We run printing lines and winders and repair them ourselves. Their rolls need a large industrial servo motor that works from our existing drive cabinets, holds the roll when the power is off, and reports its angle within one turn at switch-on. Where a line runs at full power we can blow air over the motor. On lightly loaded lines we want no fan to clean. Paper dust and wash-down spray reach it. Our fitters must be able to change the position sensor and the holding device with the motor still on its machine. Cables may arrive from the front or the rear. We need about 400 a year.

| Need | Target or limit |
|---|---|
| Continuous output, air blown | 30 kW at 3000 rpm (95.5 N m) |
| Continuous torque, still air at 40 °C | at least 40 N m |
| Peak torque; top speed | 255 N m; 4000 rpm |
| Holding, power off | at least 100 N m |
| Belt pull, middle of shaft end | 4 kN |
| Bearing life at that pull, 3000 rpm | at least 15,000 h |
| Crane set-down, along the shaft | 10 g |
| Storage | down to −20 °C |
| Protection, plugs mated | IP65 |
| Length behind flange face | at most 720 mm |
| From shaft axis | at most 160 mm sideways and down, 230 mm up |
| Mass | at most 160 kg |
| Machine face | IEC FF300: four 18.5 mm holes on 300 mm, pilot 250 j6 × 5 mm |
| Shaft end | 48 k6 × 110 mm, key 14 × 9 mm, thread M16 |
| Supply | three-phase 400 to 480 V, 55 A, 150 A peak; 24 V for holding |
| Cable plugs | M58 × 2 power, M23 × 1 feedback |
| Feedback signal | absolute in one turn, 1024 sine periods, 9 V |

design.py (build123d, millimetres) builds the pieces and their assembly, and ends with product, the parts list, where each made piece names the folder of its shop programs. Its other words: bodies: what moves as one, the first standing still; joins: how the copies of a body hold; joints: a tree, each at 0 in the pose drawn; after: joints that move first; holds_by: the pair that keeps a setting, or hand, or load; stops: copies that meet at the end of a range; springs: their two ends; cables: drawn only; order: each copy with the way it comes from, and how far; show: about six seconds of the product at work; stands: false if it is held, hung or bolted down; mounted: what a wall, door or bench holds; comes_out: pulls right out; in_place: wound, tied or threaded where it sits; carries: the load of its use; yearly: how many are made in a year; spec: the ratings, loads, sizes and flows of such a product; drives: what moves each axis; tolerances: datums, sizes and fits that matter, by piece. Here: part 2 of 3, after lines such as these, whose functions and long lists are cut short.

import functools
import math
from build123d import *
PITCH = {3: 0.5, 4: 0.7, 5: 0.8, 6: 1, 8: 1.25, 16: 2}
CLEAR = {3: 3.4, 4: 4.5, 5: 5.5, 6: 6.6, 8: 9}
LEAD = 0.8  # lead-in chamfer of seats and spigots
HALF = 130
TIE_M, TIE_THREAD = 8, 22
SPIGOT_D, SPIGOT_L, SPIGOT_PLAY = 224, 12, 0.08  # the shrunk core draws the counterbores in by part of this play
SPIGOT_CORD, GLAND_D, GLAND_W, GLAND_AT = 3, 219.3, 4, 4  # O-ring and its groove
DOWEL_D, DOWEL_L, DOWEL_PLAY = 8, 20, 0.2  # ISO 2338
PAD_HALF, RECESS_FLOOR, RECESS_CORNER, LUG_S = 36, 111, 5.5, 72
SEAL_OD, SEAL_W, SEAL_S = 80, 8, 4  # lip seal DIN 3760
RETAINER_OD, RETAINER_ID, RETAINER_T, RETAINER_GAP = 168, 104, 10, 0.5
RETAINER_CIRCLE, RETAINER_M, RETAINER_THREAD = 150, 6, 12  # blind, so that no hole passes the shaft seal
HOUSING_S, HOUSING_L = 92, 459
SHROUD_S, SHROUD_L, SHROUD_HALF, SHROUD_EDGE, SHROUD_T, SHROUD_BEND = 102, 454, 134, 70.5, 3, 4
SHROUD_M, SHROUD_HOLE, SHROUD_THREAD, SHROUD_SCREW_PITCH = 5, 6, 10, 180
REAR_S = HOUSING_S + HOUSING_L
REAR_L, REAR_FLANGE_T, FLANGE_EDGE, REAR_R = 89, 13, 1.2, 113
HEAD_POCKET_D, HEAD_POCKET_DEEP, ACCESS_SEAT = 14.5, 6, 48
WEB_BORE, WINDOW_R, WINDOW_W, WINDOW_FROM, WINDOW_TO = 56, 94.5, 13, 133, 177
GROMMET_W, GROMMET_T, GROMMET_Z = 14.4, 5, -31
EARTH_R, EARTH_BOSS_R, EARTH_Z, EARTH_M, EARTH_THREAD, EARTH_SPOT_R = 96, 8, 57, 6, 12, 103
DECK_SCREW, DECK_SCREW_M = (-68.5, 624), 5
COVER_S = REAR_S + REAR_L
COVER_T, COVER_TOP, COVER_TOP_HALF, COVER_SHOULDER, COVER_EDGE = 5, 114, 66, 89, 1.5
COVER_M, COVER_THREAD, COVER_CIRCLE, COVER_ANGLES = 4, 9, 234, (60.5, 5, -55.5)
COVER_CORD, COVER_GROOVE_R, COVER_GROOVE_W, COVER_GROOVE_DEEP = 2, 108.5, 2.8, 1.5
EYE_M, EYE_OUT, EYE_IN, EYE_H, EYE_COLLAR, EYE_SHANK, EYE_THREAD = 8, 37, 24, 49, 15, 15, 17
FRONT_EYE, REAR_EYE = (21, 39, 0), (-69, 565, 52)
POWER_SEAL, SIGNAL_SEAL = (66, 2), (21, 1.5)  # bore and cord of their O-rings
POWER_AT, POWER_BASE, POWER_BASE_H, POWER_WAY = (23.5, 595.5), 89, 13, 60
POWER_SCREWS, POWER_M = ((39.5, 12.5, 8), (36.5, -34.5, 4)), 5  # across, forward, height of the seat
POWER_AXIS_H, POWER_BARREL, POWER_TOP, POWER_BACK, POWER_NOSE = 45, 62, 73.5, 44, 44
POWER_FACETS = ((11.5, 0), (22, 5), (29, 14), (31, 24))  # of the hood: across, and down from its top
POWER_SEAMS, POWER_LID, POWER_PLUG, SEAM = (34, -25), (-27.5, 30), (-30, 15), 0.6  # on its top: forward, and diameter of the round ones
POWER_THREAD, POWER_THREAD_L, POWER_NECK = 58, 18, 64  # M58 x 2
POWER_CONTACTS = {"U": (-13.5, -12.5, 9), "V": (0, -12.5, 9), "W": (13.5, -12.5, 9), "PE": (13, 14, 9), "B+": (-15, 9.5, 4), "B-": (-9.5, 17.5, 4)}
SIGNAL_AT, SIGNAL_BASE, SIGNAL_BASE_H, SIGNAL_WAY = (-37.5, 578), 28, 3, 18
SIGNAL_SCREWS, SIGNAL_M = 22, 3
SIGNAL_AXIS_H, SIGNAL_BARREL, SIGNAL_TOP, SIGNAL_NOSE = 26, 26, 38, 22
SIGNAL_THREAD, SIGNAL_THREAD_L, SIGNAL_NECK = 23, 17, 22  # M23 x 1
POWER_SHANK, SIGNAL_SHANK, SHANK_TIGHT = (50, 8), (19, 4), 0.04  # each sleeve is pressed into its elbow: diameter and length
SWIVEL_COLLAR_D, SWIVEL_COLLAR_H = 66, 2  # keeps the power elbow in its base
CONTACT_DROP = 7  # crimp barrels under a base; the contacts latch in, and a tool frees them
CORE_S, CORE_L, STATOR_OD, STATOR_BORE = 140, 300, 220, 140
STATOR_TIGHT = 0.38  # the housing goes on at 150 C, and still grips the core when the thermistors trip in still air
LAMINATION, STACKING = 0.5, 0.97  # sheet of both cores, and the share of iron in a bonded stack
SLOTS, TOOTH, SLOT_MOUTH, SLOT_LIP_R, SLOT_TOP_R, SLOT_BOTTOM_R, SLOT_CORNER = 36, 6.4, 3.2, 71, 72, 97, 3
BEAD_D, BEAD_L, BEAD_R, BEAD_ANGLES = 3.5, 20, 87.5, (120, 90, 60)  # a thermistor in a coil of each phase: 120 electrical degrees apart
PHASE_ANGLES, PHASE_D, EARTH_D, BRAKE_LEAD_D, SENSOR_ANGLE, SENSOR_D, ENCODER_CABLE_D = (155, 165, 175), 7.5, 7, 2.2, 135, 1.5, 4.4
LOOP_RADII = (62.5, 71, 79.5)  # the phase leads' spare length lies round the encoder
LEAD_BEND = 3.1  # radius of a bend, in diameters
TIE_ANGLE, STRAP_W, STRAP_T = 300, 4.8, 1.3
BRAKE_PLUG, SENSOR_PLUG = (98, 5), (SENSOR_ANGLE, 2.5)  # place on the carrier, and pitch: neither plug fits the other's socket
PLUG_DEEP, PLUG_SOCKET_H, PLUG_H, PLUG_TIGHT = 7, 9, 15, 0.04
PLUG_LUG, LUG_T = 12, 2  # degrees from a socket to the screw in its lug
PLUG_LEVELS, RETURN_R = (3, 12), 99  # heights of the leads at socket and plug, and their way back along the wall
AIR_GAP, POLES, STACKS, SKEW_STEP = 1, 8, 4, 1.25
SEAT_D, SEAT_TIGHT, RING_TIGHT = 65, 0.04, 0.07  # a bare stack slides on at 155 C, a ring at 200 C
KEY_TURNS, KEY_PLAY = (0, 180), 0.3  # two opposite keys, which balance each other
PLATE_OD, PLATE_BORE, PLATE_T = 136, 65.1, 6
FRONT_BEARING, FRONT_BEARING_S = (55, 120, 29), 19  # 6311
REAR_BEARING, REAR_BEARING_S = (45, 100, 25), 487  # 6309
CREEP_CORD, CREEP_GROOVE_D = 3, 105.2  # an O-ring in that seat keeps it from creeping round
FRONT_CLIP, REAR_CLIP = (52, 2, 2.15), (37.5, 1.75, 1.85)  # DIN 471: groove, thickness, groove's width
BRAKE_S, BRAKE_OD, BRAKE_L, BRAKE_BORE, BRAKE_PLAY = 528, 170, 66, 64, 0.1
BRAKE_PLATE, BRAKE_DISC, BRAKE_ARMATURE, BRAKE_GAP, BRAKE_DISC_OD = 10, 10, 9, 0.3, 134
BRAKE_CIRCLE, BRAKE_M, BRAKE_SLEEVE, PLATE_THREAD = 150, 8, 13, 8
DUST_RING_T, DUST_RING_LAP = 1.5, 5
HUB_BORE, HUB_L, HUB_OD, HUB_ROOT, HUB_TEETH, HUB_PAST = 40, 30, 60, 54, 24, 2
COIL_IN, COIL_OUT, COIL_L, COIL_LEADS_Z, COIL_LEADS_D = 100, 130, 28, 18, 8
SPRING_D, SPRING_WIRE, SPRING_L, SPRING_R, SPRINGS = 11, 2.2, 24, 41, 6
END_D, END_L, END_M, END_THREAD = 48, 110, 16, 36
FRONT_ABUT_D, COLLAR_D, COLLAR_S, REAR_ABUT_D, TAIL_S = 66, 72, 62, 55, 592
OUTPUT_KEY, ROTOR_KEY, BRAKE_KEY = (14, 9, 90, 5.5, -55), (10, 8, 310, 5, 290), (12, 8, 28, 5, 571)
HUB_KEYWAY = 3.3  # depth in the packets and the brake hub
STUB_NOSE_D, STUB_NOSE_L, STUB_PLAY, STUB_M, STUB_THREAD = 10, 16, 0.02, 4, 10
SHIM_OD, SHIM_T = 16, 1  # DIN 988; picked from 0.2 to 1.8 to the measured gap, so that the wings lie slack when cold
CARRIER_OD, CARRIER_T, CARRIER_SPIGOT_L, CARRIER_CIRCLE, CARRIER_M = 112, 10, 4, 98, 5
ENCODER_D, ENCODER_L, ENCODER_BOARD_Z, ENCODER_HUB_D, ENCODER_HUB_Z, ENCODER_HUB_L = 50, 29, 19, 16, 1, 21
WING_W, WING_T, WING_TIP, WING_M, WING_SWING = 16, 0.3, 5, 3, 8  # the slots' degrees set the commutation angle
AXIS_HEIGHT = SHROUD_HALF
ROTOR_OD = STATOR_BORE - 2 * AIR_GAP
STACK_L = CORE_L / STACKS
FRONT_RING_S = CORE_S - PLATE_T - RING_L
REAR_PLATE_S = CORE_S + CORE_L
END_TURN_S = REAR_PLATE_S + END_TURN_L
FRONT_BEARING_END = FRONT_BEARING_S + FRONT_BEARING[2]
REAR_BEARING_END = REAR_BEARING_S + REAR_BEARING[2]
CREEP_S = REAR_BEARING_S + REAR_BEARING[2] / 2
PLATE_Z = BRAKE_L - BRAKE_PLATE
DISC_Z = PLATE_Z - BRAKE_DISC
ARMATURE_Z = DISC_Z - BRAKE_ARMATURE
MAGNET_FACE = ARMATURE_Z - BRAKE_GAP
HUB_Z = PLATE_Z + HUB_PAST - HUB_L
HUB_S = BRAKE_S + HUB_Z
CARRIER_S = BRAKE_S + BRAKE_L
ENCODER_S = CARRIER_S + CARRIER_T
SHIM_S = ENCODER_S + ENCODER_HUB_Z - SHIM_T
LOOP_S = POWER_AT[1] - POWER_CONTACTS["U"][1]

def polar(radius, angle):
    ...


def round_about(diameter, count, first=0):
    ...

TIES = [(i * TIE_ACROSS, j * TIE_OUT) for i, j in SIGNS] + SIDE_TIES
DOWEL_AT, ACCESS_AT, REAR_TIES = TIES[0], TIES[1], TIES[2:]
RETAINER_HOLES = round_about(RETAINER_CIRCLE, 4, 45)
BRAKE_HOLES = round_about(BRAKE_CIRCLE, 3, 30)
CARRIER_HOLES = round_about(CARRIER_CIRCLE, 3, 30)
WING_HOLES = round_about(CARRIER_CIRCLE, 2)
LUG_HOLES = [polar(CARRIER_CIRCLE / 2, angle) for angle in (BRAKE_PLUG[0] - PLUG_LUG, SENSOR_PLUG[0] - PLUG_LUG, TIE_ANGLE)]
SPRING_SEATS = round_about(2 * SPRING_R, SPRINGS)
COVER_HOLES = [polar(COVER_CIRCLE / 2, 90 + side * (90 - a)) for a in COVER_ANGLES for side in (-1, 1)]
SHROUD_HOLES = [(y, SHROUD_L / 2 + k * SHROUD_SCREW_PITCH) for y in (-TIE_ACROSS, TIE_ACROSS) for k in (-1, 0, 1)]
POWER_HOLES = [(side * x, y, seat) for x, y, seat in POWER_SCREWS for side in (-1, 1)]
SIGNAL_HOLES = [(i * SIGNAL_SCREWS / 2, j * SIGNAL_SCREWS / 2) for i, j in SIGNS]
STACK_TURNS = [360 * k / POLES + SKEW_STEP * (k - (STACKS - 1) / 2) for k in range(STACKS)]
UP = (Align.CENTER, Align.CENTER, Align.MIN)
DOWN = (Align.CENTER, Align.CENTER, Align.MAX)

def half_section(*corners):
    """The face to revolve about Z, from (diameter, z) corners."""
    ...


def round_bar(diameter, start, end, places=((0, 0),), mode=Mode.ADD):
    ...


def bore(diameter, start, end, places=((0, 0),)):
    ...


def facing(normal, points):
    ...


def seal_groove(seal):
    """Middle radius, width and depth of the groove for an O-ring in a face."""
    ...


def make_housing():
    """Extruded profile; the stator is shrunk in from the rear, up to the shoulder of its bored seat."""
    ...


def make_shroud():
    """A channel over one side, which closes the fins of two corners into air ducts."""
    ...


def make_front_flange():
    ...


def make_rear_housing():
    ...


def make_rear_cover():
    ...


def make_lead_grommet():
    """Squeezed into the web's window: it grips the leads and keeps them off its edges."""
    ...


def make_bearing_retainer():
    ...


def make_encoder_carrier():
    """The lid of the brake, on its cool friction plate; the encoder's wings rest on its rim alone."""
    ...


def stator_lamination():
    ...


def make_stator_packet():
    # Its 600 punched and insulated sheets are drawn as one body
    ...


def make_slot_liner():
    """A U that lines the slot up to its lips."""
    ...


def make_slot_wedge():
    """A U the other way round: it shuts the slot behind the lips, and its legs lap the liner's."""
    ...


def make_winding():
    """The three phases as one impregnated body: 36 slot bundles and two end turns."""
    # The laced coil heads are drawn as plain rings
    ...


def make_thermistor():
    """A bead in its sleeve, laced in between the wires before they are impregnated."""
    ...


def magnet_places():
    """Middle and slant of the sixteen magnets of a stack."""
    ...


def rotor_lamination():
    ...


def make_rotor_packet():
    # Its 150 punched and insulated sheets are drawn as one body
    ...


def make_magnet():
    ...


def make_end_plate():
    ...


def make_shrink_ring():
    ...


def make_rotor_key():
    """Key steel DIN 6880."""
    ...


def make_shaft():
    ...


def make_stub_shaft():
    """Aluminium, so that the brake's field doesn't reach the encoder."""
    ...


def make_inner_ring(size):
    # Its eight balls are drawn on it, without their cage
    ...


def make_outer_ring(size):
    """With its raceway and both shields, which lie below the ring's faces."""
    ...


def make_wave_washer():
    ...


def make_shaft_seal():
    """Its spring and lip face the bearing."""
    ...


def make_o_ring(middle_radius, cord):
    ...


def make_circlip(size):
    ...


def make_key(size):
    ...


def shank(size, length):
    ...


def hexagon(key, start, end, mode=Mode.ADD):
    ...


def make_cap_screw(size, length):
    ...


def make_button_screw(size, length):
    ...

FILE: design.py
def make_hexagon_screw(size, length):
    with BuildPart() as screw:
        hexagon(1.6 * size, 0, 0.7 * size)
        revolve(half_section((0, 0), (2 * size, 0), (2 * size, 0.55 * size), (1.55 * size, 0.7 * size), (0, 0.7 * size)), Axis.Z, mode=Mode.INTERSECT)
        shank(size, length)
    return screw.part


def make_lifting_eye():
    wire = (EYE_OUT - EYE_IN) / 2
    with BuildPart() as eye:
        shank(EYE_M, EYE_SHANK)
        revolve(half_section((0, 0), (EYE_COLLAR, 0), (EYE_COLLAR, 7), (wire + 3, 9), (wire - 1, 15), (0, 15)), Axis.Z)
        with Locations(Location((0, 0, EYE_H - EYE_OUT / 2), (90, 0, 0))):
            Torus((EYE_OUT - wire) / 2, wire / 2, rotation=(0, 0, 90))
    return eye.part


def make_shim():
    with BuildPart() as shim:
        round_bar(SHIM_OD, 0, SHIM_T)
        bore(STUB_NOSE_D + 0.06, 0, SHIM_T)
    return shim.part


def make_dowel():
    with BuildPart() as dowel:
        Cylinder(DOWEL_D / 2, DOWEL_L, align=UP)
        chamfer(dowel.edges().filter_by(GeomType.CIRCLE), LEAD)
    return dowel.part


def make_earth_lug():
    """Tubular crimp lug for 16 mm2; the lead leaves along X."""
    with BuildPart() as lug:
        with BuildSketch():
            with Locations((4, 0)):
                SlotCenterToCenter(8, 2 * EARTH_M)
            Circle(EARTH_M / 2 + 0.2, mode=Mode.SUBTRACT)
        extrude(amount=2)
        with BuildSketch(Plane.YZ.offset(10)):
            with Locations((0, 4.3)):
                Circle(4.2)
        extrude(amount=14)
    return lug.part


# ---------------------------------------------------------------- brake: a bought unit, drawn from its mounting face


def hub_teeth(play):
    with BuildSketch() as teeth:
        Circle(HUB_ROOT / 2 + play)
        with PolarLocations(0, HUB_TEETH):
            Polygon((HUB_ROOT / 2 - 1, -2.6 - play), (HUB_OD / 2 + play, -1.1 - play), (HUB_OD / 2 + play, 1.1 + play), (HUB_ROOT / 2 - 1, 2.6 + play), align=None)
    return teeth.sketch


def make_brake_body():
    """The magnet body with its pockets, three guide sleeves and the friction plate."""
    with BuildPart() as body:
        round_bar(BRAKE_OD, 0, MAGNET_FACE)
        round_bar(BRAKE_SLEEVE, MAGNET_FACE, PLATE_Z, BRAKE_HOLES)
        round_bar(BRAKE_OD, PLATE_Z, BRAKE_L)
        chamfer([body.edges().group_by(Axis.Z)[end][0] for end in (0, -1)], LEAD)
        bore(BRAKE_BORE, 0, BRAKE_L)
        revolve(half_section((COIL_IN, MAGNET_FACE), (COIL_OUT, MAGNET_FACE), (COIL_OUT, MAGNET_FACE - COIL_L), (COIL_IN, MAGNET_FACE - COIL_L)), Axis.Z, mode=Mode.SUBTRACT)
        bore(SPRING_D + 0.6, ARMATURE_Z - SPRING_L, MAGNET_FACE, SPRING_SEATS)
        bore(BRAKE_M + 0.5, 0, BRAKE_L, BRAKE_HOLES)
        bore(CARRIER_M, BRAKE_L - PLATE_THREAD, BRAKE_L, CARRIER_HOLES)
        with Locations(*facing((*polar(1, BRAKE_PLUG[0]), 0), [(*polar(COIL_OUT / 2 - 1, BRAKE_PLUG[0]), COIL_LEADS_Z)])):  # way for the coil's leads
            Cylinder(COIL_LEADS_D / 2, BRAKE_OD / 2, align=UP, mode=Mode.SUBTRACT)
    return body.part


def make_brake_coil():
    with BuildPart() as coil:
        revolve(half_section((COIL_IN, MAGNET_FACE - 1), (COIL_OUT, MAGNET_FACE - 1), (COIL_OUT, MAGNET_FACE - COIL_L), (COIL_IN, MAGNET_FACE - COIL_L)), Axis.Z)
    return coil.part


def make_brake_dust_ring():
    """Stretched over the magnet body and the friction plate, it keeps the lining's dust in."""
    with BuildPart() as ring:
        round_bar(BRAKE_OD + 2 * DUST_RING_T, MAGNET_FACE - DUST_RING_LAP, PLATE_Z + DUST_RING_LAP)
        bore(BRAKE_OD, 0, BRAKE_L)
    return ring.part


def make_brake_armature():
    with BuildPart() as armature:
        round_bar(BRAKE_OD - 1, ARMATURE_Z, DISC_Z)
        bore(BRAKE_BORE, ARMATURE_Z, DISC_Z)
        bore(BRAKE_SLEEVE + 0.2, ARMATURE_Z, DISC_Z, BRAKE_HOLES)
    return armature.part


def make_brake_disc():
    with BuildPart() as disc:
        round_bar(BRAKE_DISC_OD, DISC_Z, PLATE_Z)
        extrude(hub_teeth(0.05), amount=BRAKE_L, mode=Mode.SUBTRACT)
    return disc.part


def make_brake_hub():
    with BuildPart() as hub:
        extrude(Pos(0, 0, HUB_Z) * hub_teeth(0), amount=HUB_L)
        with BuildSketch():
            Circle(HUB_BORE / 2 + 0.01)
            Rectangle(BRAKE_KEY[0] + 0.04, HUB_BORE / 2 + HUB_KEYWAY, align=(Align.CENTER, Align.MIN))
        extrude(amount=BRAKE_L, mode=Mode.SUBTRACT)
        revolve(half_section((0, HUB_Z), (HUB_BORE + 2, HUB_Z), (0, HUB_Z + HUB_BORE / 2 + 1)), Axis.Z, mode=Mode.SUBTRACT)
    return hub.part


def make_brake_spring():
    with BuildPart() as spring:
        round_bar(SPRING_D, 0, SPRING_L)
        bore(SPRING_D - 2 * SPRING_WIRE, 0, SPRING_L)
    return spring.part


# ---------------------------------------------------------------- encoder: a bought unit, drawn from the carrier's face

BOARD_TOP = ENCODER_BOARD_Z + 1.6
SOCKET = (14, 7, 5)
SOCKET_Y = ENCODER_D / 2 - 3 - SOCKET[1] / 2


def make_encoder_body():
    """Bearing housing, cap and the two spring wings that keep it from turning."""
    with BuildPart() as body:
        revolve(half_section((ENCODER_HUB_D + 0.1, 3), (ENCODER_D, 3), (ENCODER_D, ENCODER_L - 1), (ENCODER_D - 2, ENCODER_L), (10, ENCODER_L), (10, ENCODER_L - 1), (ENCODER_D - 3, ENCODER_L - 1),
                             (ENCODER_D - 3, ENCODER_BOARD_Z), (ENCODER_D - 6, ENCODER_BOARD_Z), (ENCODER_D - 6, 13), (ENCODER_HUB_D + 0.1, 13)), Axis.Z)
        with Locations((0, ENCODER_D / 2, BOARD_TOP)):
            Box(SOCKET[0] + 1, 10, SOCKET[2] + 0.5, align=UP, mode=Mode.SUBTRACT)
        leg = ENCODER_D / 2 - WING_T
        with PolarLocations(leg, 2):
            Box(CARRIER_CIRCLE / 2 + WING_TIP - leg, WING_W, WING_T, align=(Align.MIN, Align.CENTER, Align.MIN))
            Box(WING_T, WING_W, 9, align=(Align.MIN, Align.CENTER, Align.MIN))
        with BuildSketch():
            with BuildLine():
                swing = CenterArc((0, 0), CARRIER_CIRCLE / 2, -WING_SWING / 2, WING_SWING)
            with PolarLocations(0, 2):
                SlotArc(swing, CLEAR[WING_M])
        extrude(amount=WING_T, mode=Mode.SUBTRACT)
    return body.part


def make_encoder_disc():
    """Hollow shaft with the glass code disc."""
    with BuildPart() as disc:
        round_bar(ENCODER_HUB_D, ENCODER_HUB_Z, ENCODER_HUB_L)
        round_bar(ENCODER_D - 10, 15, 16)
        bore(STUB_NOSE_D, ENCODER_HUB_Z, ENCODER_HUB_Z + STUB_NOSE_L)
        bore(CLEAR[STUB_M], ENCODER_HUB_Z, ENCODER_HUB_L)
    return disc.part


def make_encoder_board():
    with BuildPart() as board:
        round_bar(ENCODER_D - 3, ENCODER_BOARD_Z, BOARD_TOP)
        bore(ENCODER_HUB_D + 2, ENCODER_BOARD_Z, BOARD_TOP)
        with Locations((0, 0, BOARD_TOP)):
            with PolarLocations(16, 4, 162, 288):
                Box(6, 9, 1.6, align=UP)
        with Locations((0, SOCKET_Y, BOARD_TOP)):
            Box(*SOCKET, align=UP)
        with Locations((0, SOCKET_Y + 1, BOARD_TOP + 1)):
            Box(SOCKET[0] - 2, SOCKET[1], SOCKET[2] - 2, align=UP, mode=Mode.SUBTRACT)
    return board.part


def make_encoder_plug():
    with BuildPart() as plug:
        with Locations((0, SOCKET_Y + 3.5, BOARD_TOP + 1)):
            Box(SOCKET[0] - 2 + PLUG_TIGHT, SOCKET[1] + 5, SOCKET[2] - 2, align=UP)
    return plug.part


# ---------------------------------------------------------------- two-pole plugs and the leads' tie: bought, drawn on the carrier's face along X


def plug_nose(pitch, tight=0):
    """Keyed by one bevelled corner."""
    with BuildSketch() as nose:
        with Locations((CARRIER_CIRCLE / 2, 0)):
            Rectangle(PLUG_DEEP - 2 + tight, pitch + 3 + tight)
        chamfer(nose.vertices().group_by(Axis.X)[0].sort_by(Axis.Y)[0], 1.5)
    return nose.sketch


def make_lead_socket(pitch):
    screw_at = polar(CARRIER_CIRCLE / 2, -PLUG_LUG)
    nose = plug_nose(pitch)
    with BuildPart() as socket:
        with Locations((CARRIER_CIRCLE / 2, 0)):
            Box(PLUG_DEEP, pitch + 5, PLUG_SOCKET_H, align=UP)
        with BuildSketch():
            SlotCenterPoint(polar(CARRIER_CIRCLE / 2 - 0.6, -PLUG_LUG * 0.6), screw_at, PLUG_DEEP - 0.5)
        extrude(amount=LUG_T)
        bore(CLEAR[WING_M], 0, LUG_T, [screw_at])
        extrude(Pos(0, 0, PLUG_SOCKET_H) * nose, amount=-PLUG_SOCKET_H / 2, mode=Mode.SUBTRACT)
    return socket.part


def make_lead_plug(pitch):
    nose = plug_nose(pitch, PLUG_TIGHT)
    with BuildPart() as plug:
        with Locations((CARRIER_CIRCLE / 2, 0, PLUG_SOCKET_H)):
            Box(PLUG_DEEP, pitch + 5, PLUG_H - PLUG_SOCKET_H, align=UP)
        extrude(Pos(0, 0, PLUG_SOCKET_H) * nose, amount=0.5 - PLUG_SOCKET_H / 2)
    return plug.part


def make_lead_tie():
    """Drawn shut round the three phase leads."""
    span, middle = LOOP_RADII[-1] - LOOP_RADII[0], (LOOP_RADII[1], LOOP_S - ENCODER_S)
    with BuildPart() as tie:
        with BuildSketch(Plane.XZ):
            with Locations(middle):
                SlotCenterToCenter(span, PHASE_D + 2 * STRAP_T)
            with Locations((CARRIER_CIRCLE / 2, 0)):
                Rectangle(LOOP_RADII[0] - CARRIER_CIRCLE / 2, LUG_T, align=(Align.MIN, Align.MIN))
            with Locations(middle):
                SlotCenterToCenter(span, PHASE_D, mode=Mode.SUBTRACT)
        extrude(amount=STRAP_W / 2, both=True)
        round_bar(PLUG_DEEP, 0, LUG_T, [(CARRIER_CIRCLE / 2, 0)])
        bore(CLEAR[WING_M], 0, LUG_T, [(CARRIER_CIRCLE / 2, 0)])
    return tie.part


# ---------------------------------------------------------------- connectors: bought units, Z up from the deck, Y toward the flange


def make_power_base():
    """A plate with two ears, sloping cheeks and pockets for the rear screws; the crimp barrels hang under it."""
    half = POWER_BASE / 2
    with BuildPart() as base:
        with BuildSketch(Plane.YZ):
            Polygon((-half, 0), (half, 0), (half, 2), (20.5, 2), (20, POWER_BASE_H), (4, POWER_BASE_H), (-19, 9), (-half + 2, 9), (-half, 7), align=None)
        extrude(amount=half, both=True)
        with BuildSketch():
            RectangleRounded(POWER_BASE, POWER_BASE, 9)
        extrude(amount=POWER_BASE_H, mode=Mode.INTERSECT)
        round_bar(POWER_NECK + 4, 0, POWER_BASE_H)
        Box(POWER_BARREL - 2, half, POWER_BASE_H, align=(Align.CENTER, Align.MAX, Align.MIN))
        round_bar(13, 0, POWER_BASE_H, [(x, y) for x, y, _ in POWER_HOLES[:2]])
        for x, y, seat in POWER_HOLES[:2]:
            bore(10, seat, POWER_BASE_H, [(x, y)])
        for x, y, seat in POWER_HOLES[2:]:
            with BuildSketch(Plane.XY.offset(seat)):
                with Locations((x + math.copysign(4, x), y - 4)):
                    RectangleRounded(20, 20, 5)
            extrude(amount=POWER_BASE_H, mode=Mode.SUBTRACT)
        bore(CLEAR[POWER_M], 0, POWER_BASE_H, [(x, y) for x, y, _ in POWER_HOLES])
        bore(POWER_NECK, 3, POWER_BASE_H)
        bore(SWIVEL_COLLAR_D + 0.1, 3, 3.1 + SWIVEL_COLLAR_H)
        for x, y, barrel in POWER_CONTACTS.values():
            round_bar(barrel, -CONTACT_DROP, 0, [(x, y)])
    return base.part


def across_barrel(height, forward):
    """The plane square to a connector's barrel, its normal toward the mouth."""
    return Plane((0, forward, height), x_dir=(-1, 0, 0), z_dir=(0, 1, 0))


def sleeve_seat(shank, mouth):
    with Locations(mouth):
        Cylinder(shank[0] / 2, shank[1], align=DOWN, mode=Mode.SUBTRACT)


def make_power_elbow():
    radius, low = POWER_BARREL / 2, POWER_BASE_H + 0.5
    hood = [(x, POWER_TOP - POWER_AXIS_H - down) for x, down in POWER_FACETS] + [(radius, low - POWER_AXIS_H)]
    with BuildPart() as elbow:
        with BuildSketch(across_barrel(POWER_AXIS_H, -POWER_BACK)):
            Polygon(*hood[::-1], *[(-x, y) for x, y in hood], align=None)
        extrude(amount=POWER_BACK + POWER_NOSE - 12)
        with BuildSketch(across_barrel(POWER_AXIS_H, POWER_NOSE - 12)):
            Polygon(*hood[::-1], *[(-x, y) for x, y in hood], align=None)
            Circle(radius - 0.5, mode=Mode.INTERSECT)
        extrude(amount=12)
        with BuildSketch(Plane.XY.offset(low)):  # the back is rounded
            Circle(POWER_BACK - 0.2)
            Rectangle(2 * POWER_BACK, POWER_NOSE, align=(Align.CENTER, Align.MIN))
        extrude(amount=POWER_TOP - low, mode=Mode.INTERSECT)
        round_bar(POWER_NECK - 0.1, 3, low + 6)
        round_bar(SWIVEL_COLLAR_D, 3, 3 + SWIVEL_COLLAR_H)
        sleeve_seat(POWER_SHANK, across_barrel(POWER_AXIS_H, POWER_NOSE))
        with BuildSketch(Plane.XY.offset(POWER_TOP)):  # seams of the lid
            with Locations((0, POWER_LID[0])):
                Circle(POWER_LID[1] / 2)
                Circle(POWER_LID[1] / 2 - SEAM, mode=Mode.SUBTRACT)
            with Locations((0, POWER_SEAMS[1])):
                Rectangle(POWER_BARREL, POWER_BARREL, align=(Align.CENTER, Align.MIN), mode=Mode.SUBTRACT)
            with Locations(*[(0, forward) for forward in POWER_SEAMS]):
                Rectangle(POWER_BARREL, SEAM)
            with Locations((0, POWER_PLUG[0])):
                Circle(POWER_PLUG[1] / 2)
                Circle(POWER_PLUG[1] / 2 - SEAM, mode=Mode.SUBTRACT)
        extrude(amount=-0.6, mode=Mode.SUBTRACT)
    return elbow.part


def make_power_sleeve():
    """The bright M58 x 2 thread, with the insert and its six pins."""
    crests = [corner for z in range(0, POWER_THREAD_L - 4, 2) for corner in ((POWER_THREAD - 2, z), (POWER_THREAD, z + 0.9), (POWER_THREAD, z + 1.1))]
    with BuildPart() as sleeve:
        revolve(half_section((0, 0), *crests, (POWER_THREAD - 2, POWER_THREAD_L - 4), (POWER_THREAD - 2, POWER_THREAD_L - 0.5), (POWER_THREAD - 3, POWER_THREAD_L), (POWER_THREAD - 8, POWER_THREAD_L),
                             (POWER_THREAD - 8, 2), (0, 2)), Axis.Z)
        round_bar(POWER_SHANK[0] + SHANK_TIGHT, -POWER_SHANK[1], 0)
        round_bar(8, 2, POWER_THREAD_L - 3, round_about(28, 4, 45))
        round_bar(2, 2, POWER_THREAD_L - 5, round_about(38, 2))
    return sleeve.part


def make_signal_base():
    with BuildPart() as base:
        with BuildSketch():
            RectangleRounded(SIGNAL_BASE, SIGNAL_BASE, 3)
        extrude(amount=SIGNAL_BASE_H)
        round_bar(SIGNAL_NECK + 3, 0, 12)
        bore(SIGNAL_NECK, SIGNAL_BASE_H, 12)
        bore(CLEAR[SIGNAL_M], 0, SIGNAL_BASE_H, SIGNAL_HOLES)
        round_bar(SIGNAL_WAY - 3, -CONTACT_DROP, 0)
    return base.part


def make_signal_elbow():
    radius, low = SIGNAL_BARREL / 2, 12.3
    with BuildPart() as elbow:
        with BuildSketch(across_barrel(SIGNAL_AXIS_H, -radius - 1)):
            Circle(radius)
            Rectangle(SIGNAL_BARREL - 0.4, SIGNAL_AXIS_H - low, align=(Align.CENTER, Align.MAX))
            with PolarLocations(radius + 0.6, 3, 25, 42), PolarLocations(0, 1):
                Circle(1, mode=Mode.SUBTRACT)
            with PolarLocations(radius + 0.6, 3, 127, 42), PolarLocations(0, 1):
                Circle(1, mode=Mode.SUBTRACT)
        extrude(amount=radius + SIGNAL_NOSE - 3)
        with BuildSketch(across_barrel(SIGNAL_AXIS_H, SIGNAL_NOSE - 4)):
            Circle(radius - 0.7)
        extrude(amount=4)
        with BuildSketch(Plane.XY.offset(low)):
            Circle(radius + 1)
            Rectangle(SIGNAL_BARREL + 2, SIGNAL_NOSE, align=(Align.CENTER, Align.MIN))
        extrude(amount=SIGNAL_TOP - low, mode=Mode.INTERSECT)
        round_bar(SIGNAL_NECK - 0.1, SIGNAL_BASE_H, low + 2)
        sleeve_seat(SIGNAL_SHANK, across_barrel(SIGNAL_AXIS_H, SIGNAL_NOSE))
        with BuildSketch(Plane.XY.offset(SIGNAL_TOP)):  # the lid's seam and screw
            with Locations((0, -9)):
                Circle(2.8)
                Circle(2.4, mode=Mode.SUBTRACT)
                RegularPolygon(1.2, 6)
            with Locations((0, 1.5)):
                Circle(2)
                Circle(1.6, mode=Mode.SUBTRACT)
            with Locations((0, 4)):
                Rectangle(12, 0.4)
        extrude(amount=-0.6, mode=Mode.SUBTRACT)
    return elbow.part


def make_signal_sleeve():
    """The bright M23 x 1 sleeve, with the insert and its seventeen pins."""
    with BuildPart() as sleeve:
        revolve(half_section((0, 0), (SIGNAL_THREAD + 0.6, 0), (SIGNAL_THREAD + 0.6, 2), (SIGNAL_THREAD - 2, 2), (SIGNAL_THREAD - 2, 4), (SIGNAL_THREAD, 4.5), (SIGNAL_THREAD, SIGNAL_THREAD_L - 3),
                             (SIGNAL_THREAD - 1.5, SIGNAL_THREAD_L - 2.5), (SIGNAL_THREAD - 1.5, SIGNAL_THREAD_L), (SIGNAL_THREAD - 4, SIGNAL_THREAD_L), (SIGNAL_THREAD - 4, 6), (0, 6)), Axis.Z)
        with Locations((0, 0, 4)), PolarLocations(SIGNAL_THREAD / 2, 4, 45):  # lanes through the thread for the plug's quick lock
            Box(1.2, 3, SIGNAL_THREAD_L, align=UP, mode=Mode.SUBTRACT)
        round_bar(SIGNAL_SHANK[0] + SHANK_TIGHT, -SIGNAL_SHANK[1], 0)
        round_bar(1, 6, SIGNAL_THREAD_L - 4, round_about(14, 11) + round_about(6.5, 6))
    return sleeve.part


# ---------------------------------------------------------------- assembly

MOTOR = Location((0, 0, AXIS_HEIGHT), (90, 0, 0))
FORWARD, BACK, UPWARD = [0, 1, 0], [0, -1, 0], [0, 0, 1]
FLIP = Rot(180, 0, 0)
EARTH_TURN = 100


def at(station, x=0, y=0, turn=0):
    return MOTOR * Location((x, y, station), turn)


def on_top(x, station, lift=0, turn=0):
    return Location((x, -station, AXIS_HEIGHT + HALF + lift), turn)


def deck_seal_place(place, seal):
    return on_top(*place, -seal_groove(seal)[2] / 2)


def point(x, y, station):
    return [x, -station, AXIS_HEIGHT + y]


def key_place(key, diameter, turn=0):
    return at(key[4], turn=turn) * Pos(0, diameter / 2 - key[3] + key[1] / 2)


if __name__ == "__main__":
    shroud, rotor_packet, magnet, rotor_key, thermistor = make_shroud(), make_rotor_packet(), make_magnet(), make_rotor_key(), make_thermistor()
    liner, wedge, end_plate, ring, spring = make_slot_liner(), make_slot_wedge(), make_end_plate(), make_shrink_ring(), make_brake_spring()
    spigot_o_ring = make_o_ring((SPIGOT_D + GLAND_D) / 4, SPIGOT_CORD)
    eye = make_lifting_eye()
    power, signal = on_top(*POWER_AT), on_top(*SIGNAL_AT)
    assembly = Compound(children=[
        at(HOUSING_S) * make_housing(),  # Housing-1
        at(0) * make_front_flange(),  # Front flange-1
        at(REAR_S) * make_rear_housing(),  # Rear housing-1
        at(COVER_S) * make_rear_cover(),  # Rear cover-1
        *[at(SHROUD_S, turn=turn) * shroud for turn in (0, 180)],  # Shroud
        at(CORE_S) * make_stator_packet(),  # Stator packet-1
        *[at(CORE_S, turn=360 * k / SLOTS) * liner for k in range(SLOTS)],  # Slot liner
        *[at(CORE_S, turn=360 * k / SLOTS) * wedge for k in range(SLOTS)],  # Slot wedge
        at(CORE_S) * make_winding(),  # Stator winding-1
        *[at(END_TURN_S, *polar(BEAD_R, angle)) * thermistor for angle in BEAD_ANGLES],  # Thermistor
        at(0) * make_shaft(),  # Shaft-1
        *[key_place(ROTOR_KEY, SEAT_D, turn) * rotor_key for turn in KEY_TURNS],  # Rotor key
        *[at(CORE_S + k * STACK_L, turn=turn) * rotor_packet for k, turn in enumerate(STACK_TURNS)],  # Rotor packet
        *[at(CORE_S + k * STACK_L, turn=turn) * place * magnet for k, turn in enumerate(STACK_TURNS) for place in magnet_places()],  # Magnet
        *[at(s) * end_plate for s in (CORE_S - PLATE_T, REAR_PLATE_S)],  # End plate
        *[at(s) * ring for s in (FRONT_RING_S, REAR_PLATE_S + PLATE_T)],  # Shrink ring
        key_place(OUTPUT_KEY, END_D) * make_key(OUTPUT_KEY),  # Output key-1
        key_place(BRAKE_KEY, HUB_BORE) * make_key(BRAKE_KEY),  # Brake key-1
        at(TAIL_S) * make_stub_shaft(),  # Stub shaft-1
        at(FRONT_BEARING_S) * make_inner_ring(FRONT_BEARING),  # Front bearing inner ring-1
        at(FRONT_BEARING_S) * make_outer_ring(FRONT_BEARING),  # Front bearing outer ring-1
        at(REAR_BEARING_S) * make_inner_ring(REAR_BEARING),  # Rear bearing inner ring-1
        at(REAR_BEARING_S) * make_outer_ring(REAR_BEARING),  # Rear bearing outer ring-1
        at(FRONT_BEARING_END) * make_bearing_retainer(),  # Bearing retainer-1
        at(FRONT_BEARING_S - FRONT_CLIP[1]) * make_circlip(FRONT_CLIP),  # Bearing circlip-1
        at(HUB_S + HUB_L) * make_circlip(REAR_CLIP),  # Hub circlip-1
        at(REAR_BEARING_END) * make_wave_washer(),  # Wave washer-1
        at(CREEP_S) * make_o_ring((REAR_BEARING[1] + CREEP_GROOVE_D) / 4, CREEP_CORD),  # Bearing O-ring-1
        at(SEAL_S) * make_shaft_seal(),  # Shaft seal-1
        *[at(s) * spigot_o_ring for s in (HOUSING_S + GLAND_AT + GLAND_W / 2, REAR_S - GLAND_AT - GLAND_W / 2)],  # Spigot O-ring
        at(COVER_S + COVER_GROOVE_DEEP / 2) * make_o_ring(COVER_GROOVE_R, COVER_CORD),  # Cover O-ring-1
        at(REAR_S - DOWEL_L / 2, *DOWEL_AT) * make_dowel(),  # Dowel-1
        at(REAR_S + GROMMET_Z) * make_lead_grommet(),  # Lead grommet-1
        at(BRAKE_S) * make_brake_body(),  # Brake body-1
        at(BRAKE_S) * make_brake_coil(),  # Brake coil-1
        at(BRAKE_S) * make_brake_dust_ring(),  # Brake dust ring-1
        at(BRAKE_S) * make_brake_armature(),  # Brake armature-1
        at(BRAKE_S) * make_brake_disc(),  # Brake disc-1
        at(BRAKE_S) * make_brake_hub(),  # Brake hub-1
        *[at(BRAKE_S + ARMATURE_Z - SPRING_L, x, y) * spring for x, y in SPRING_SEATS],  # Brake spring
        at(CARRIER_S) * make_encoder_carrier(),  # Encoder carrier-1
        at(SHIM_S) * make_shim(),  # Encoder shim-1
        at(ENCODER_S) * make_encoder_body(),  # Encoder body-1
        at(ENCODER_S) * make_encoder_disc(),  # Encoder disc-1
        at(ENCODER_S) * make_encoder_board(),  # Encoder board-1
        at(ENCODER_S) * make_encoder_plug(),  # Encoder plug-1
        at(ENCODER_S, turn=BRAKE_PLUG[0]) * make_lead_socket(BRAKE_PLUG[1]),  # Brake socket-1
        at(ENCODER_S, turn=BRAKE_PLUG[0]) * make_lead_plug(BRAKE_PLUG[1]),  # Brake plug-1
        at(ENCODER_S, turn=SENSOR_PLUG[0]) * make_lead_socket(SENSOR_PLUG[1]),  # Thermistor socket-1
        at(ENCODER_S, turn=SENSOR_PLUG[0]) * make_lead_plug(SENSOR_PLUG[1]),  # Thermistor plug-1
        at(ENCODER_S, turn=TIE_ANGLE) * make_lead_tie(),  # Lead tie-1
        at(REAR_S + EARTH_Z, EARTH_R, 0, EARTH_TURN) * make_earth_lug(),  # Earth lug-1
        deck_seal_place(POWER_AT, POWER_SEAL) * make_o_ring(sum(POWER_SEAL) / 2, POWER_SEAL[1]),  # Power O-ring-1
        power * make_power_base(),  # Power connector base-1
        power * make_power_elbow(),  # Power connector elbow-1
        power * across_barrel(POWER_AXIS_H, POWER_NOSE).location * make_power_sleeve(),  # Power connector sleeve-1
        deck_seal_place(SIGNAL_AT, SIGNAL_SEAL) * make_o_ring(sum(SIGNAL_SEAL) / 2, SIGNAL_SEAL[1]),  # Feedback O-ring-1
        signal * make_signal_base(),  # Feedback connector base-1
        signal * make_signal_elbow(),  # Feedback connector elbow-1
        signal * across_barrel(SIGNAL_AXIS_H, SIGNAL_NOSE).location * make_signal_sleeve(),  # Feedback connector sleeve-1
        *[on_top(x, s, 0, turn) * eye for x, s, turn in (FRONT_EYE, REAR_EYE)],  # Lifting eye

        on_top(*DECK_SCREW) * make_hexagon_screw(DECK_SCREW_M, 8),  # Deck screw-1
        *[at(LUG_S, x, y) * FLIP * make_cap_screw(TIE_M, 40) for x, y in TIES],  # Flange screw
        *[at(REAR_S + REAR_FLANGE_T - HEAD_POCKET_DEEP, x, y) * make_cap_screw(TIE_M, 25) for x, y in REAR_TIES],  # Rear screw
        at(REAR_S + ACCESS_SEAT, *ACCESS_AT) * make_cap_screw(TIE_M, 65),  # Long rear screw-1
        *[at(FRONT_BEARING_END + RETAINER_T, x, y) * make_cap_screw(RETAINER_M, 20) for x, y in RETAINER_HOLES],  # Retainer screw, thread lock
        *[at(CARRIER_S, x, y) * make_cap_screw(BRAKE_M, 80) for x, y in BRAKE_HOLES],  # Brake screw, thread lock
        *[at(ENCODER_S, x, y) * make_cap_screw(CARRIER_M, 16) for x, y in CARRIER_HOLES],  # Carrier screw, thread lock
        *[at(ENCODER_S + WING_T, x, y) * make_cap_screw(WING_M, 8) for x, y in WING_HOLES],  # Wing screw, thread lock
        *[at(ENCODER_S + LUG_T, x, y) * make_cap_screw(WING_M, 8) for x, y in LUG_HOLES],  # Lug screw
        at(ENCODER_S + ENCODER_HUB_L) * make_cap_screw(STUB_M, 12),  # Encoder screw, thread lock-1
        at(REAR_S + EARTH_Z + 2, EARTH_R) * make_cap_screw(EARTH_M, 12),  # Earth screw, thread lock-1
        *[at(COVER_S + COVER_T, x, y) * make_cap_screw(COVER_M, 12) for x, y in COVER_HOLES],  # Cover screw
        *[power * Pos(x, y, seat) * make_cap_screw(POWER_M, 16) for x, y, seat in POWER_HOLES],  # Power connector screw
        *[signal * Pos(x, y, SIGNAL_BASE_H) * make_cap_screw(SIGNAL_M, 8) for x, y in SIGNAL_HOLES],  # Feedback connector screw
        *[at(SHROUD_S + z, side * SHROUD_HALF, y) * Rot(0, side * 90, 0) * make_button_screw(SHROUD_M, 12) for side in (1, -1) for y, z in SHROUD_HOLES],  # Shroud screw, thread lock
    ])


def copies(name, last, first=1):
    return [f"{name}-{k}" for k in range(first, last + 1)]


def made(folder, material, finish, **more):
    return {"folder": folder, "material": material, "finish": finish, **more}


def bought(name, material, finish, grams, **more):
    return {"bought": name, "material": material, "finish": finish, "grams": grams, **more}


def screw(size, length, standard="ISO4762"):
    return {"bought": f"{standard} M{size}x{length}", "finish": "blackened steel"}


def thread(male, size, start, end):
    return {"male": male, "d": size, "pitch": PITCH[size], "from": list(start), "to": list(end)}


def put(names, way, travel, **more):
    return {"put": [names] if isinstance(names, str) else names, "from": way, "travel": travel, **more}


def stack_grams(lamination, length):
    return round(lamination.area * length * STACKING * 0.0077, -1)


def lead(diameter, finish, *stops):
    """A cable through (place, heading) stops, both as across, up and to the rear."""
    return {"d": diameter, "finish": finish, "through": [["frame", [round(c, 2) for c in point(*place)], [round(c, 3) for c in (u, -w, v)]] for place, (u, v, w) in stops]}


def bent(diameter, *corners):
    """The stops of a lead that runs straight from corner to corner, and round each at its bending radius."""
    corners = [Vector(c) for c in corners]
    ways = [(b - a).normalized() for a, b in zip(corners, corners[1:])]
    stops = [(corners[0], ways[0])]
    for corner, before, after in zip(corners[1:], ways, ways[1:]):
        reach = LEAD_BEND * diameter * math.tan(math.radians(before.get_angle(after) / 2))
        stops += [(corner - before * reach, before), (corner + after * reach, after)]
    return [*stops, (corners[-1], ways[-1])]


def round_axis(radius, angle, station, aside=0):
    """A place at that radius and angle, moved aside along the circle's tangent."""
    return Vector(*polar(radius, angle), station) + Vector(*polar(aside, angle + 90))


def along_circle(radius, angles, station, way=1):
    return [(round_axis(radius, angle, station), (*polar(way, angle + 90), 0)) for angle in angles]


def contact(name):
    x, y, _ = POWER_CONTACTS[name]
    return Vector(POWER_AT[0] + x, HALF - CONTACT_DROP, POWER_AT[1] - y)


def up_to_contact(name, radius, diameter):
    """Where a lead on a circle right of its contact leaves that circle, and its stops from there up."""
    end, bend = contact(name), LEAD_BEND * diameter
    angle = math.degrees(math.acos((end.X + bend) / (radius + bend)))
    return angle, [((end.X, polar(radius + bend, angle)[1], end.Z), RISING), (end, RISING)]


def phase_lead(name, angle, radius, finish):
    """Along the brake, then two thirds of a turn round the encoder: unhooked, it reaches 200 out of the deck to be crimped."""
    first = angle + math.degrees(math.acos(radius / WINDOW_R))
    last, rise = up_to_contact(name, radius, PHASE_D)
    run = bent(PHASE_D, round_axis(WINDOW_R, angle, END_TURN_S), round_axis(WINDOW_R, angle, LOOP_S), round_axis(radius, first, LOOP_S))
    return lead(PHASE_D, finish, *run, *along_circle(radius, [*range(240, 400, 30), 360 + last], LOOP_S), *rise)


def earth_lead():
    last, rise = up_to_contact("PE", WINDOW_R, EARTH_D)
    barrel = Vector(EARTH_R, 0, REAR_S + EARTH_Z + 4.3) + Vector(*polar(24, EARTH_TURN))
    return lead(EARTH_D, "green rubber", (barrel, (*polar(1, EARTH_TURN), 0)), *along_circle(WINDOW_R, [last], contact("PE").Z), *rise)


def into_socket(plug, side):
    """Corners from the gap beside the brake to one pole of a socket."""
    return [round_axis(radius, plug[0], ENCODER_S + PLUG_LEVELS[0], side * plug[1] / 2) for radius in (WINDOW_R, (CARRIER_CIRCLE + PLUG_DEEP) / 2)]


def out_of_plug(plug, side, end):
    """Corners from one pole of a plug forward along the wall, and up to a contact."""
    face, wall = (round_axis(radius, plug[0], ENCODER_S + PLUG_LEVELS[1], side * plug[1] / 2) for radius in ((CARRIER_CIRCLE + PLUG_DEEP) / 2, RETURN_R))
    return [face, wall, (wall.X, wall.Y, end.Z), (end.X, math.sqrt(RETURN_R**2 - end.X**2), end.Z), end]


def brake_leads(name, side, finish):
    coil = [round_axis(radius, BRAKE_PLUG[0], BRAKE_S + COIL_LEADS_Z, side * BRAKE_PLUG[1] / 2) for radius in (COIL_OUT / 2, WINDOW_R)]
    return [lead(BRAKE_LEAD_D, finish, *bent(BRAKE_LEAD_D, *corners)) for corners in ([*coil, *into_socket(BRAKE_PLUG, side)], out_of_plug(BRAKE_PLUG, side, contact(name)))]


def bead_pole(angle, side, lift=0):
    return round_axis(BEAD_R, angle, END_TURN_S + lift, side * SENSOR_D / 2)


def thermistor_leads():
    """The three beads in series, both ends to the socket, and on from its plug to the feedback connector."""
    low, high = 5 * SENSOR_D, 8 * SENSOR_D
    window = {side: round_axis(WINDOW_R, SENSOR_ANGLE, END_TURN_S + lift, side * SENSOR_PLUG[1] / 2) for side, lift in ((-1, low), (1, high))}
    links = [[bead_pole(a, -1), bead_pole(a, -1, low), bead_pole(b, 1, low), bead_pole(b, 1)] for a, b in zip(BEAD_ANGLES, BEAD_ANGLES[1:])]
    near = [bead_pole(BEAD_ANGLES[0], 1), bead_pole(BEAD_ANGLES[0], 1, low), window[-1], *into_socket(SENSOR_PLUG, -1)]
    far = [bead_pole(BEAD_ANGLES[2], -1), bead_pole(BEAD_ANGLES[2], -1, high), bead_pole(BEAD_ANGLES[1], 0, high), round_axis(BEAD_R - 5, SENSOR_ANGLE - 5, END_TURN_S + high), window[1], *into_socket(SENSOR_PLUG, 1)]
    onward = [out_of_plug(SENSOR_PLUG, side, Vector(SIGNAL_AT[0] - 4, SIGNAL_PINS, SIGNAL_AT[1] - 2 * side)) for side in (-1, 1)]
    return [lead(SENSOR_D, "white rubber", *bent(SENSOR_D, *corners)) for corners in (*links, near, far, *onward)]


def encoder_cable():
    level, x = ENCODER_S + BOARD_TOP + 2.5, SIGNAL_AT[0] + 3
    corners = [(0, SOCKET_Y + 9.5, level), (0, 45, level), (x, 87, level), (x, 87, SIGNAL_AT[1]), (x, SIGNAL_PINS, SIGNAL_AT[1])]
    return lead(ENCODER_CABLE_D, "grey rubber", *bent(ENCODER_CABLE_D, *corners))


def stack_steps(k):
    """A bare stack is shrunk on; when it has cooled, its magnets are glued in."""
    return [put(ROTOR_COPIES[k], BACK, TAIL_S - CORE_S + 10 - k * STACK_L), put(MAGNET_COPIES[2 * POLES * k:2 * POLES * (k + 1)], BACK, STACK_L + 5)]


def sized(diameter, z, size, ra=1.6, **more):
    """A round face about the axis, with its band on the size as drawn."""
    return {"at": [diameter / 2, 0, z], "size": size, "ra": ra, **more}


def placed(radius, z, band):
    return {"at": [radius, 0, z], "place": band}


RISING = (0, 1, 0)
SIGNAL_PINS = HALF - CONTACT_DROP
ROTOR_COPIES, MAGNET_COPIES, BEAD_COPIES = copies("Rotor packet", STACKS), copies("Magnet", STACKS * 2 * POLES), copies("Thermistor", len(BEAD_ANGLES))
BRAKE_COPIES = ["Brake body-1", "Brake coil-1", "Brake dust ring-1", "Brake armature-1", "Brake disc-1", "Brake hub-1", *copies("Brake spring", SPRINGS)]
ENCODER_COPIES = ["Encoder body-1", "Encoder disc-1", "Encoder board-1"]
POWER_COPIES = [f"Power connector {part}-1" for part in ("base", "elbow", "sleeve")]
SIGNAL_COPIES = [f"Feedback connector {part}-1" for part in ("base", "elbow", "sleeve")]
BLACK = "#222326 paint"
BRAKE = "spring-applied holding brake 120 N m, 24 V 50 W, 4000 rpm, bore 40, 170 x 66, with dust ring"
ENCODER = "single-turn absolute encoder, 1024 sine periods, 9 V, blind hollow shaft 10, end float 0.75 each way, 115 C, with temperature alarm"
POWER = "rotatable right-angle connector M58, 3 + PE + 2 pins, 630 V 150 A"
SIGNAL = "rotatable right-angle connector M23, 17 pins, 125 V 7 A"
FRONT_BALLS, REAR_BALLS = "shielded ball bearing 6311-2Z C3, 55 x 120 x 29, grease for 150 C", "shielded ball bearing 6309-2Z C3, 45 x 100 x 25, grease for 150 C"
BRAKE_POLES, SENSOR_POLES = "keyed two-pole connector, pitch 5, 250 V 5 A, 140 C", "keyed two-pole connector, pitch 2.5, 125 V 1 A, 140 C"
EYE_TURNS = 40

product = {
    "name": "Continuous-duty servo motor 30 kW with brake and encoder",
    "yearly": 400,
    "pieces": {
        "Housing": made("housing", "aluminium 6063-T6", "#2c2e34 paint"),
        "Front flange": made("front_flange", "aluminium A356", BLACK),
        "Rear housing": made("rear_housing", "aluminium A356", BLACK),
        "Rear cover": made("rear_cover", "aluminium A356", BLACK),
        "Shroud": made("shroud", "aluminium 5052-H32", "#3b384a anodised aluminium"),
        "Shaft": made("shaft", "alloy steel 42CrMo4", "bright steel"),
        "Rotor key": made("rotor_key", "steel C45", "bright steel"),
        "End plate": made("end_plate", "stainless steel 304", "stainless steel"),
        "Shrink ring": made("shrink_ring", "steel C45", "bright steel"),
        "Bearing retainer": made("bearing_retainer", "mild steel S235", "zinc steel"),
        "Stub shaft": made("stub_shaft", "aluminium 7075-T6", "aluminium"),
        "Encoder carrier": made("encoder_carrier", "aluminium 6061-T6", "aluminium"),
        "Lead grommet": made("lead_grommet", "silicone", "#a5402d rubber"),
        # Both cores come from a lamination works, which punches the single sheets, stacks them and bakes their bonding varnish
        "Stator packet": bought(f"bonded lamination stack, {CORE_L / LAMINATION:.0f} insulated sheets M400-50A {LAMINATION} thick, {STATOR_OD + STATOR_TIGHT} js7 x {STATOR_BORE} x {CORE_L}, {SLOTS} slots",
                                "electrical steel M400-50A", "steel", stack_grams(stator_lamination(), CORE_L)),
        "Rotor packet": bought(f"bonded lamination stack, {STACK_L / LAMINATION:.0f} insulated sheets M400-50A {LAMINATION} thick, {ROTOR_OD} x {SEAT_D} H6 x {STACK_L:.0f}, pockets for {POLES} poles",
                               "electrical steel M400-50A", "steel", stack_grams(rotor_lamination(), STACK_L)),
        # Only the wire is bought: the maker winds, laces and impregnates it, and it is drawn as one solid body
        "Stator winding": bought("enamelled copper wire class H, wound three-phase in star, 460 V 55 A, 95.5 N m at 3000 rpm", "copper", "copper", 12000),
        "Slot liner": bought("aramid paper slot liner 0.3, class H", "aramid paper", "#e6dcc0 plastic", 4.8, flexible=True),
        "Slot wedge": bought("aramid paper slot closure 0.38, formed to a U, class H", "aramid paper", "#e6dcc0 plastic", 1.4, flexible=True),
        "Thermistor": bought("PTC thermistor 155 C, sleeved, one of a triple set DIN 44082", "ceramic in PTFE", "white plastic", 1),
        "Magnet": bought("neodymium block magnet N38UH 20 x 4.5 x 74.6, not yet magnetised", "neodymium", "nickel", 50),
        "Front bearing inner ring": bought(FRONT_BALLS, "bearing steel 100Cr6", "bright steel", 680),
        "Front bearing outer ring": bought(FRONT_BALLS, "bearing steel 100Cr6", "bright steel", 690),
        "Rear bearing inner ring": bought(REAR_BALLS, "bearing steel 100Cr6", "bright steel", 410),
        "Rear bearing outer ring": bought(REAR_BALLS, "bearing steel 100Cr6", "bright steel", 420),
        "Wave washer": bought("wave spring washer for bearing 6309, 99 x 87 x 0.9, 4 waves, free height 6.3, 330 N at 3.5", "spring steel", "bright steel", 12),
        "Bearing circlip": bought("shaft circlip DIN 471 55 x 2, groove 52 x 2.15", "spring steel", "blackened steel", 12),
        "Hub circlip": bought("shaft circlip DIN 471 40 x 1.75, groove 37.5 x 1.85", "spring steel", "blackened steel", 6),
        "Output key": bought("parallel key DIN6885 A 14 x 9 x 90, steel C45", "steel C45", "bright steel", 86),
        "Brake key": bought("parallel key DIN6885 A 12 x 8 x 28, steel C45", "steel C45", "bright steel", 19),
        "Shaft seal": bought("rotary shaft seal 55 x 80 x 8, type AS, FKM", "rubber FKM", "black rubber", 40),
        "Spigot O-ring": {"bought": "ORING 219x3", "material": "rubber FKM"},
        "Bearing O-ring": {"bought": f"ORING {REAR_BEARING[1]}x{CREEP_CORD}", "material": "rubber FKM"},
        "Cover O-ring": {"bought": "ORING 215x2", "material": "rubber FKM"},
        "Power O-ring": {"bought": "ORING {}x{}".format(*POWER_SEAL), "material": "rubber FKM"},
        "Feedback O-ring": {"bought": "ORING {}x{}".format(*SIGNAL_SEAL), "material": "rubber FKM"},
        "Dowel": {"bought": f"ISO2338 {DOWEL_D}x{DOWEL_L}"},
        "Brake body": bought(BRAKE, "mild steel S235", "zinc steel", 5700, threads=[thread(False, CARRIER_M, (x, y, BRAKE_L), (x, y, BRAKE_L - PLATE_THREAD)) for x, y in CARRIER_HOLES]),
        "Brake coil": bought(BRAKE, "copper, potted", "copper", 750),
        "Brake dust ring": bought(BRAKE, "silicone", "black rubber", 28),
        "Brake armature": bought(BRAKE, "mild steel S235", "grey steel", 1330),
        "Brake disc": bought(BRAKE, "friction composite", "#4a4038 plastic", 230),
        "Brake hub": bought(BRAKE, "steel C45", "bright steel", 290),
        "Brake spring": bought(BRAKE, "spring steel", "bright steel", 6),
        "Encoder body": bought(ENCODER, "aluminium with spring steel wings", "aluminium", 75),
        "Encoder disc": bought(ENCODER, "stainless steel and glass", "bright steel", 22),
        "Encoder board": bought(ENCODER, "FR4", "green plastic", 8),
        "Encoder plug": bought("keyed crimp plug, 8 pins, pitch 1.25", "PA6", "white plastic", 1),
        "Encoder shim": bought("shim ring 10 x 16 x 1, steel, DIN 988", "steel strip, cold rolled", "steel", 1),
        "Brake socket": bought(BRAKE_POLES, "PBT-GF30 V0", "white plastic", 2),
        "Brake plug": bought(BRAKE_POLES, "PBT-GF30 V0", "white plastic", 1),
        "Thermistor socket": bought(SENSOR_POLES, "PBT-GF30 V0", "blue plastic", 1),
        "Thermistor plug": bought(SENSOR_POLES, "PBT-GF30 V0", "blue plastic", 1),
        "Lead tie": bought("cable tie 4.8 x 200, screw eye M3, 150 C", "PA46", "grey plastic", 1),
        "Earth lug": bought("tubular crimp lug 16 mm2 M6", "copper, tinned", "tin", 8),
        "Power connector base": bought(POWER, "zinc", "#18181a paint", 260),
        "Power connector elbow": bought(POWER, "zinc", "#18181a paint", 520),
        "Power connector sleeve": bought(POWER, "brass", "nickel", 130),
        "Feedback connector base": bought(SIGNAL, "zinc", "#18181a paint", 22),
        "Feedback connector elbow": bought(SIGNAL, "zinc", "#18181a paint", 60),
        "Feedback connector sleeve": bought(SIGNAL, "brass", "nickel", 20),
        "Lifting eye": bought("forged lifting eye M8 x 15, eye 24, 140 kg", "forged steel C15E", "blackened steel", 40, threads=[thread(True, EYE_M, (0, 0, -EYE_SHANK), (0, 0, 0))]),
        "Deck screw": screw(DECK_SCREW_M, 8, "ISO4017"),
        "Flange screw": screw(TIE_M, 40),
        "Rear screw": screw(TIE_M, 25),
        "Long rear screw": screw(TIE_M, 65),
        "Retainer screw, thread lock": screw(RETAINER_M, 20),
        "Brake screw, thread lock": screw(BRAKE_M, 80),
        "Carrier screw, thread lock": screw(CARRIER_M, 16),
        "Wing screw, thread lock": screw(WING_M, 8),
        "Lug screw": screw(WING_M, 8),
        "Encoder screw, thread lock": screw(STUB_M, 12),
        "Earth screw, thread lock": screw(EARTH_M, 12),
        "Cover screw": screw(COVER_M, 12),
        "Power connector screw": screw(POWER_M, 16),
        "Feedback connector screw": screw(SIGNAL_M, 8),
        "Shroud screw, thread lock": screw(SHROUD_M, 12, "ISO7380"),
    },
    "bodies": {
        "frame": ["Housing-1", "Front flange-1", "Rear housing-1"],
        "rotor": ["Shaft-1", *copies("Rotor key", 2), *ROTOR_COPIES, *MAGNET_COPIES, *copies("End plate", 2), *copies("Shrink ring", 2), "Output key-1", "Brake key-1", "Stub shaft-1",
                  "Front bearing inner ring-1", "Rear bearing inner ring-1", "Bearing circlip-1", "Hub circlip-1", "Brake hub-1", "Brake disc-1", "Encoder shim-1", "Encoder disc-1", "Encoder screw, thread lock-1"],
        "armature": ["Brake armature-1"],
        "power elbow": POWER_COPIES[1:],
        "feedback elbow": SIGNAL_COPIES[1:],
        "rear eye": ["Lifting eye-2"],
    },
    "joins": [
        # the cores are shrunk into place; impregnating resin fixes all that lies in the slots and end turns
        ["Stator packet-1", "Housing-1", "press"],
        *[[liner, part, "glue"] for liner in copies("Slot liner", SLOTS) for part in ("Stator packet-1", "Stator winding-1")],
        *[[wedge, liner, "glue"] for wedge, liner in zip(copies("Slot wedge", SLOTS), copies("Slot liner", SLOTS))],
        *[[bead, "Stator winding-1", "glue"] for bead in BEAD_COPIES],
        *[[packet, "Shaft-1", "press"] for packet in ROTOR_COPIES],
        *[[magnet, ROTOR_COPIES[k // (2 * POLES)], "glue"] for k, magnet in enumerate(MAGNET_COPIES)],  # heat-curing epoxy for 200 C
        *[[part, "Shaft-1", "press"] for part in (*copies("Shrink ring", 2), "Stub shaft-1", "Front bearing inner ring-1", "Rear bearing inner ring-1", "Output key-1", "Brake key-1")],
        *[[clip, "Shaft-1", "snap"] for clip in ("Bearing circlip-1", "Hub circlip-1")],
        *[[sleeve, elbow, "press"] for _, elbow, sleeve in (POWER_COPIES, SIGNAL_COPIES)],
        ["Shaft seal-1", "Front flange-1", "press"],
        ["Dowel-1", "Housing-1", "press"],
        ["Lead grommet-1", "Rear housing-1", "press"],
        # the plugs are held by their contacts and a small latch
        *[[f"{name} plug-1", f"{name} {mate}-1", "press"] for name, mate in (("Encoder", "board"), ("Brake", "socket"), ("Thermistor", "socket"))],
    ],
    "joints": [
        {"name": "shaft", "type": "hinge", "on": "frame", "moves": "rotor", "at": point(0, 0, 0), "axis": BACK, "after": {"brake": BRAKE_GAP}},
        # The brake's own coil pulls its armature open, and its springs close it
        {"name": "brake", "type": "slide", "on": "frame", "moves": "armature", "at": point(0, 0, BRAKE_S + ARMATURE_Z), "axis": FORWARD, "range": [0, BRAKE_GAP]},
        {"name": "power swivel", "type": "hinge", "on": "frame", "moves": "power elbow", "at": point(POWER_AT[0], HALF, POWER_AT[1]), "axis": UPWARD, "range": [-180, 0], "holds_by": POWER_COPIES[:2]},
        {"name": "rear eye", "type": "screw", "on": "frame", "moves": "rear eye", "at": point(REAR_EYE[0], HALF, REAR_EYE[1]), "axis": UPWARD, "pitch": PITCH[EYE_M], "range": [0, 360 * EYE_TURNS], "comes_out": True},
        {"name": "feedback swivel", "type": "hinge", "on": "frame", "moves": "feedback elbow", "at": point(SIGNAL_AT[0], HALF, SIGNAL_AT[1]), "axis": UPWARD, "range": [0, 180], "holds_by": SIGNAL_COPIES[:2],
         "after": {"rear eye": 360 * EYE_TURNS}},
    ],
    "stops": [{"joint": "brake", "at": 0, "between": ["Brake armature-1", "Brake disc-1"]}, {"joint": "brake", "at": BRAKE_GAP, "between": ["Brake armature-1", "Brake body-1"]}],
    "springs": [{"copy": f"Brake spring-{k + 1}", "from": ["armature", point(x, y, BRAKE_S + ARMATURE_Z)], "to": ["frame", point(x, y, BRAKE_S + ARMATURE_Z - SPRING_L)]}
                for k, (x, y) in enumerate(SPRING_SEATS)],
    # The rated torque needs air blown through the ducts by the fan module, an accessory with a supply of its own. In still air about half of it lasts;
    # beyond that the thermistors and the encoder's temperature alarm trip the drive.
    "drives": [{"joint": "shaft", "by": ["Stator winding-1", "Shaft-1"], "rated": 95.5, "peak": 255, "speed": 4000 * 6, "brake": True}],
    # Supplies, all from the servo drive in its cabinet, which also holds the fuses, the overload guard, the stop circuit and the brake's relay and varistor:
    #   3 x 400 to 480 V, 55 A rated and 150 A peak: M58 pins U, V, W, by three 16 mm2 leads to the star winding
    #   earth: M58 pin PE, by a 16 mm2 lead to its own screw in the rear housing
    #   24 V, 2.1 A: M58 pins B+ and B-, by two 0.75 mm2 leads and the brake plug to the coil
    #   9 V, 0.1 A, with sine, cosine and data: M23 pins 1 to 6, 11 and 12, by a shielded cable to the encoder's plug
    #   thermistor input: M23 pins 13 and 14, by two 0.25 mm2 leads and the thermistor plug to three beads in series, one in each phase
    "cables": [
        *[phase_lead(*phase) for phase in zip("UVW", PHASE_ANGLES, LOOP_RADII, ("brown rubber", "black rubber", "blue rubber"))],
        earth_lead(),
        *brake_leads("B+", -1, "red rubber"),
        *brake_leads("B-", 1, "blue rubber"),
        encoder_cable(),
        *thermistor_leads(),
    ],
    "order": [
        # the housing, the rotor's stacks, the shrink rings and the rear bearing go on hot
        {"put": ["Housing-1"]},
        {"group": "stator", "steps": [
            {"put": ["Stator packet-1"]},
            put(copies("Slot liner", SLOTS), BACK, CORE_L + 20),
            {"put": ["Stator winding-1"], "in_place": "wound"},
            put(copies("Slot wedge", SLOTS), BACK, CORE_L + 60),
            put(BEAD_COPIES, BACK, BEAD_L + 5)]},
        put("@stator", BACK, HOUSING_L + 10),
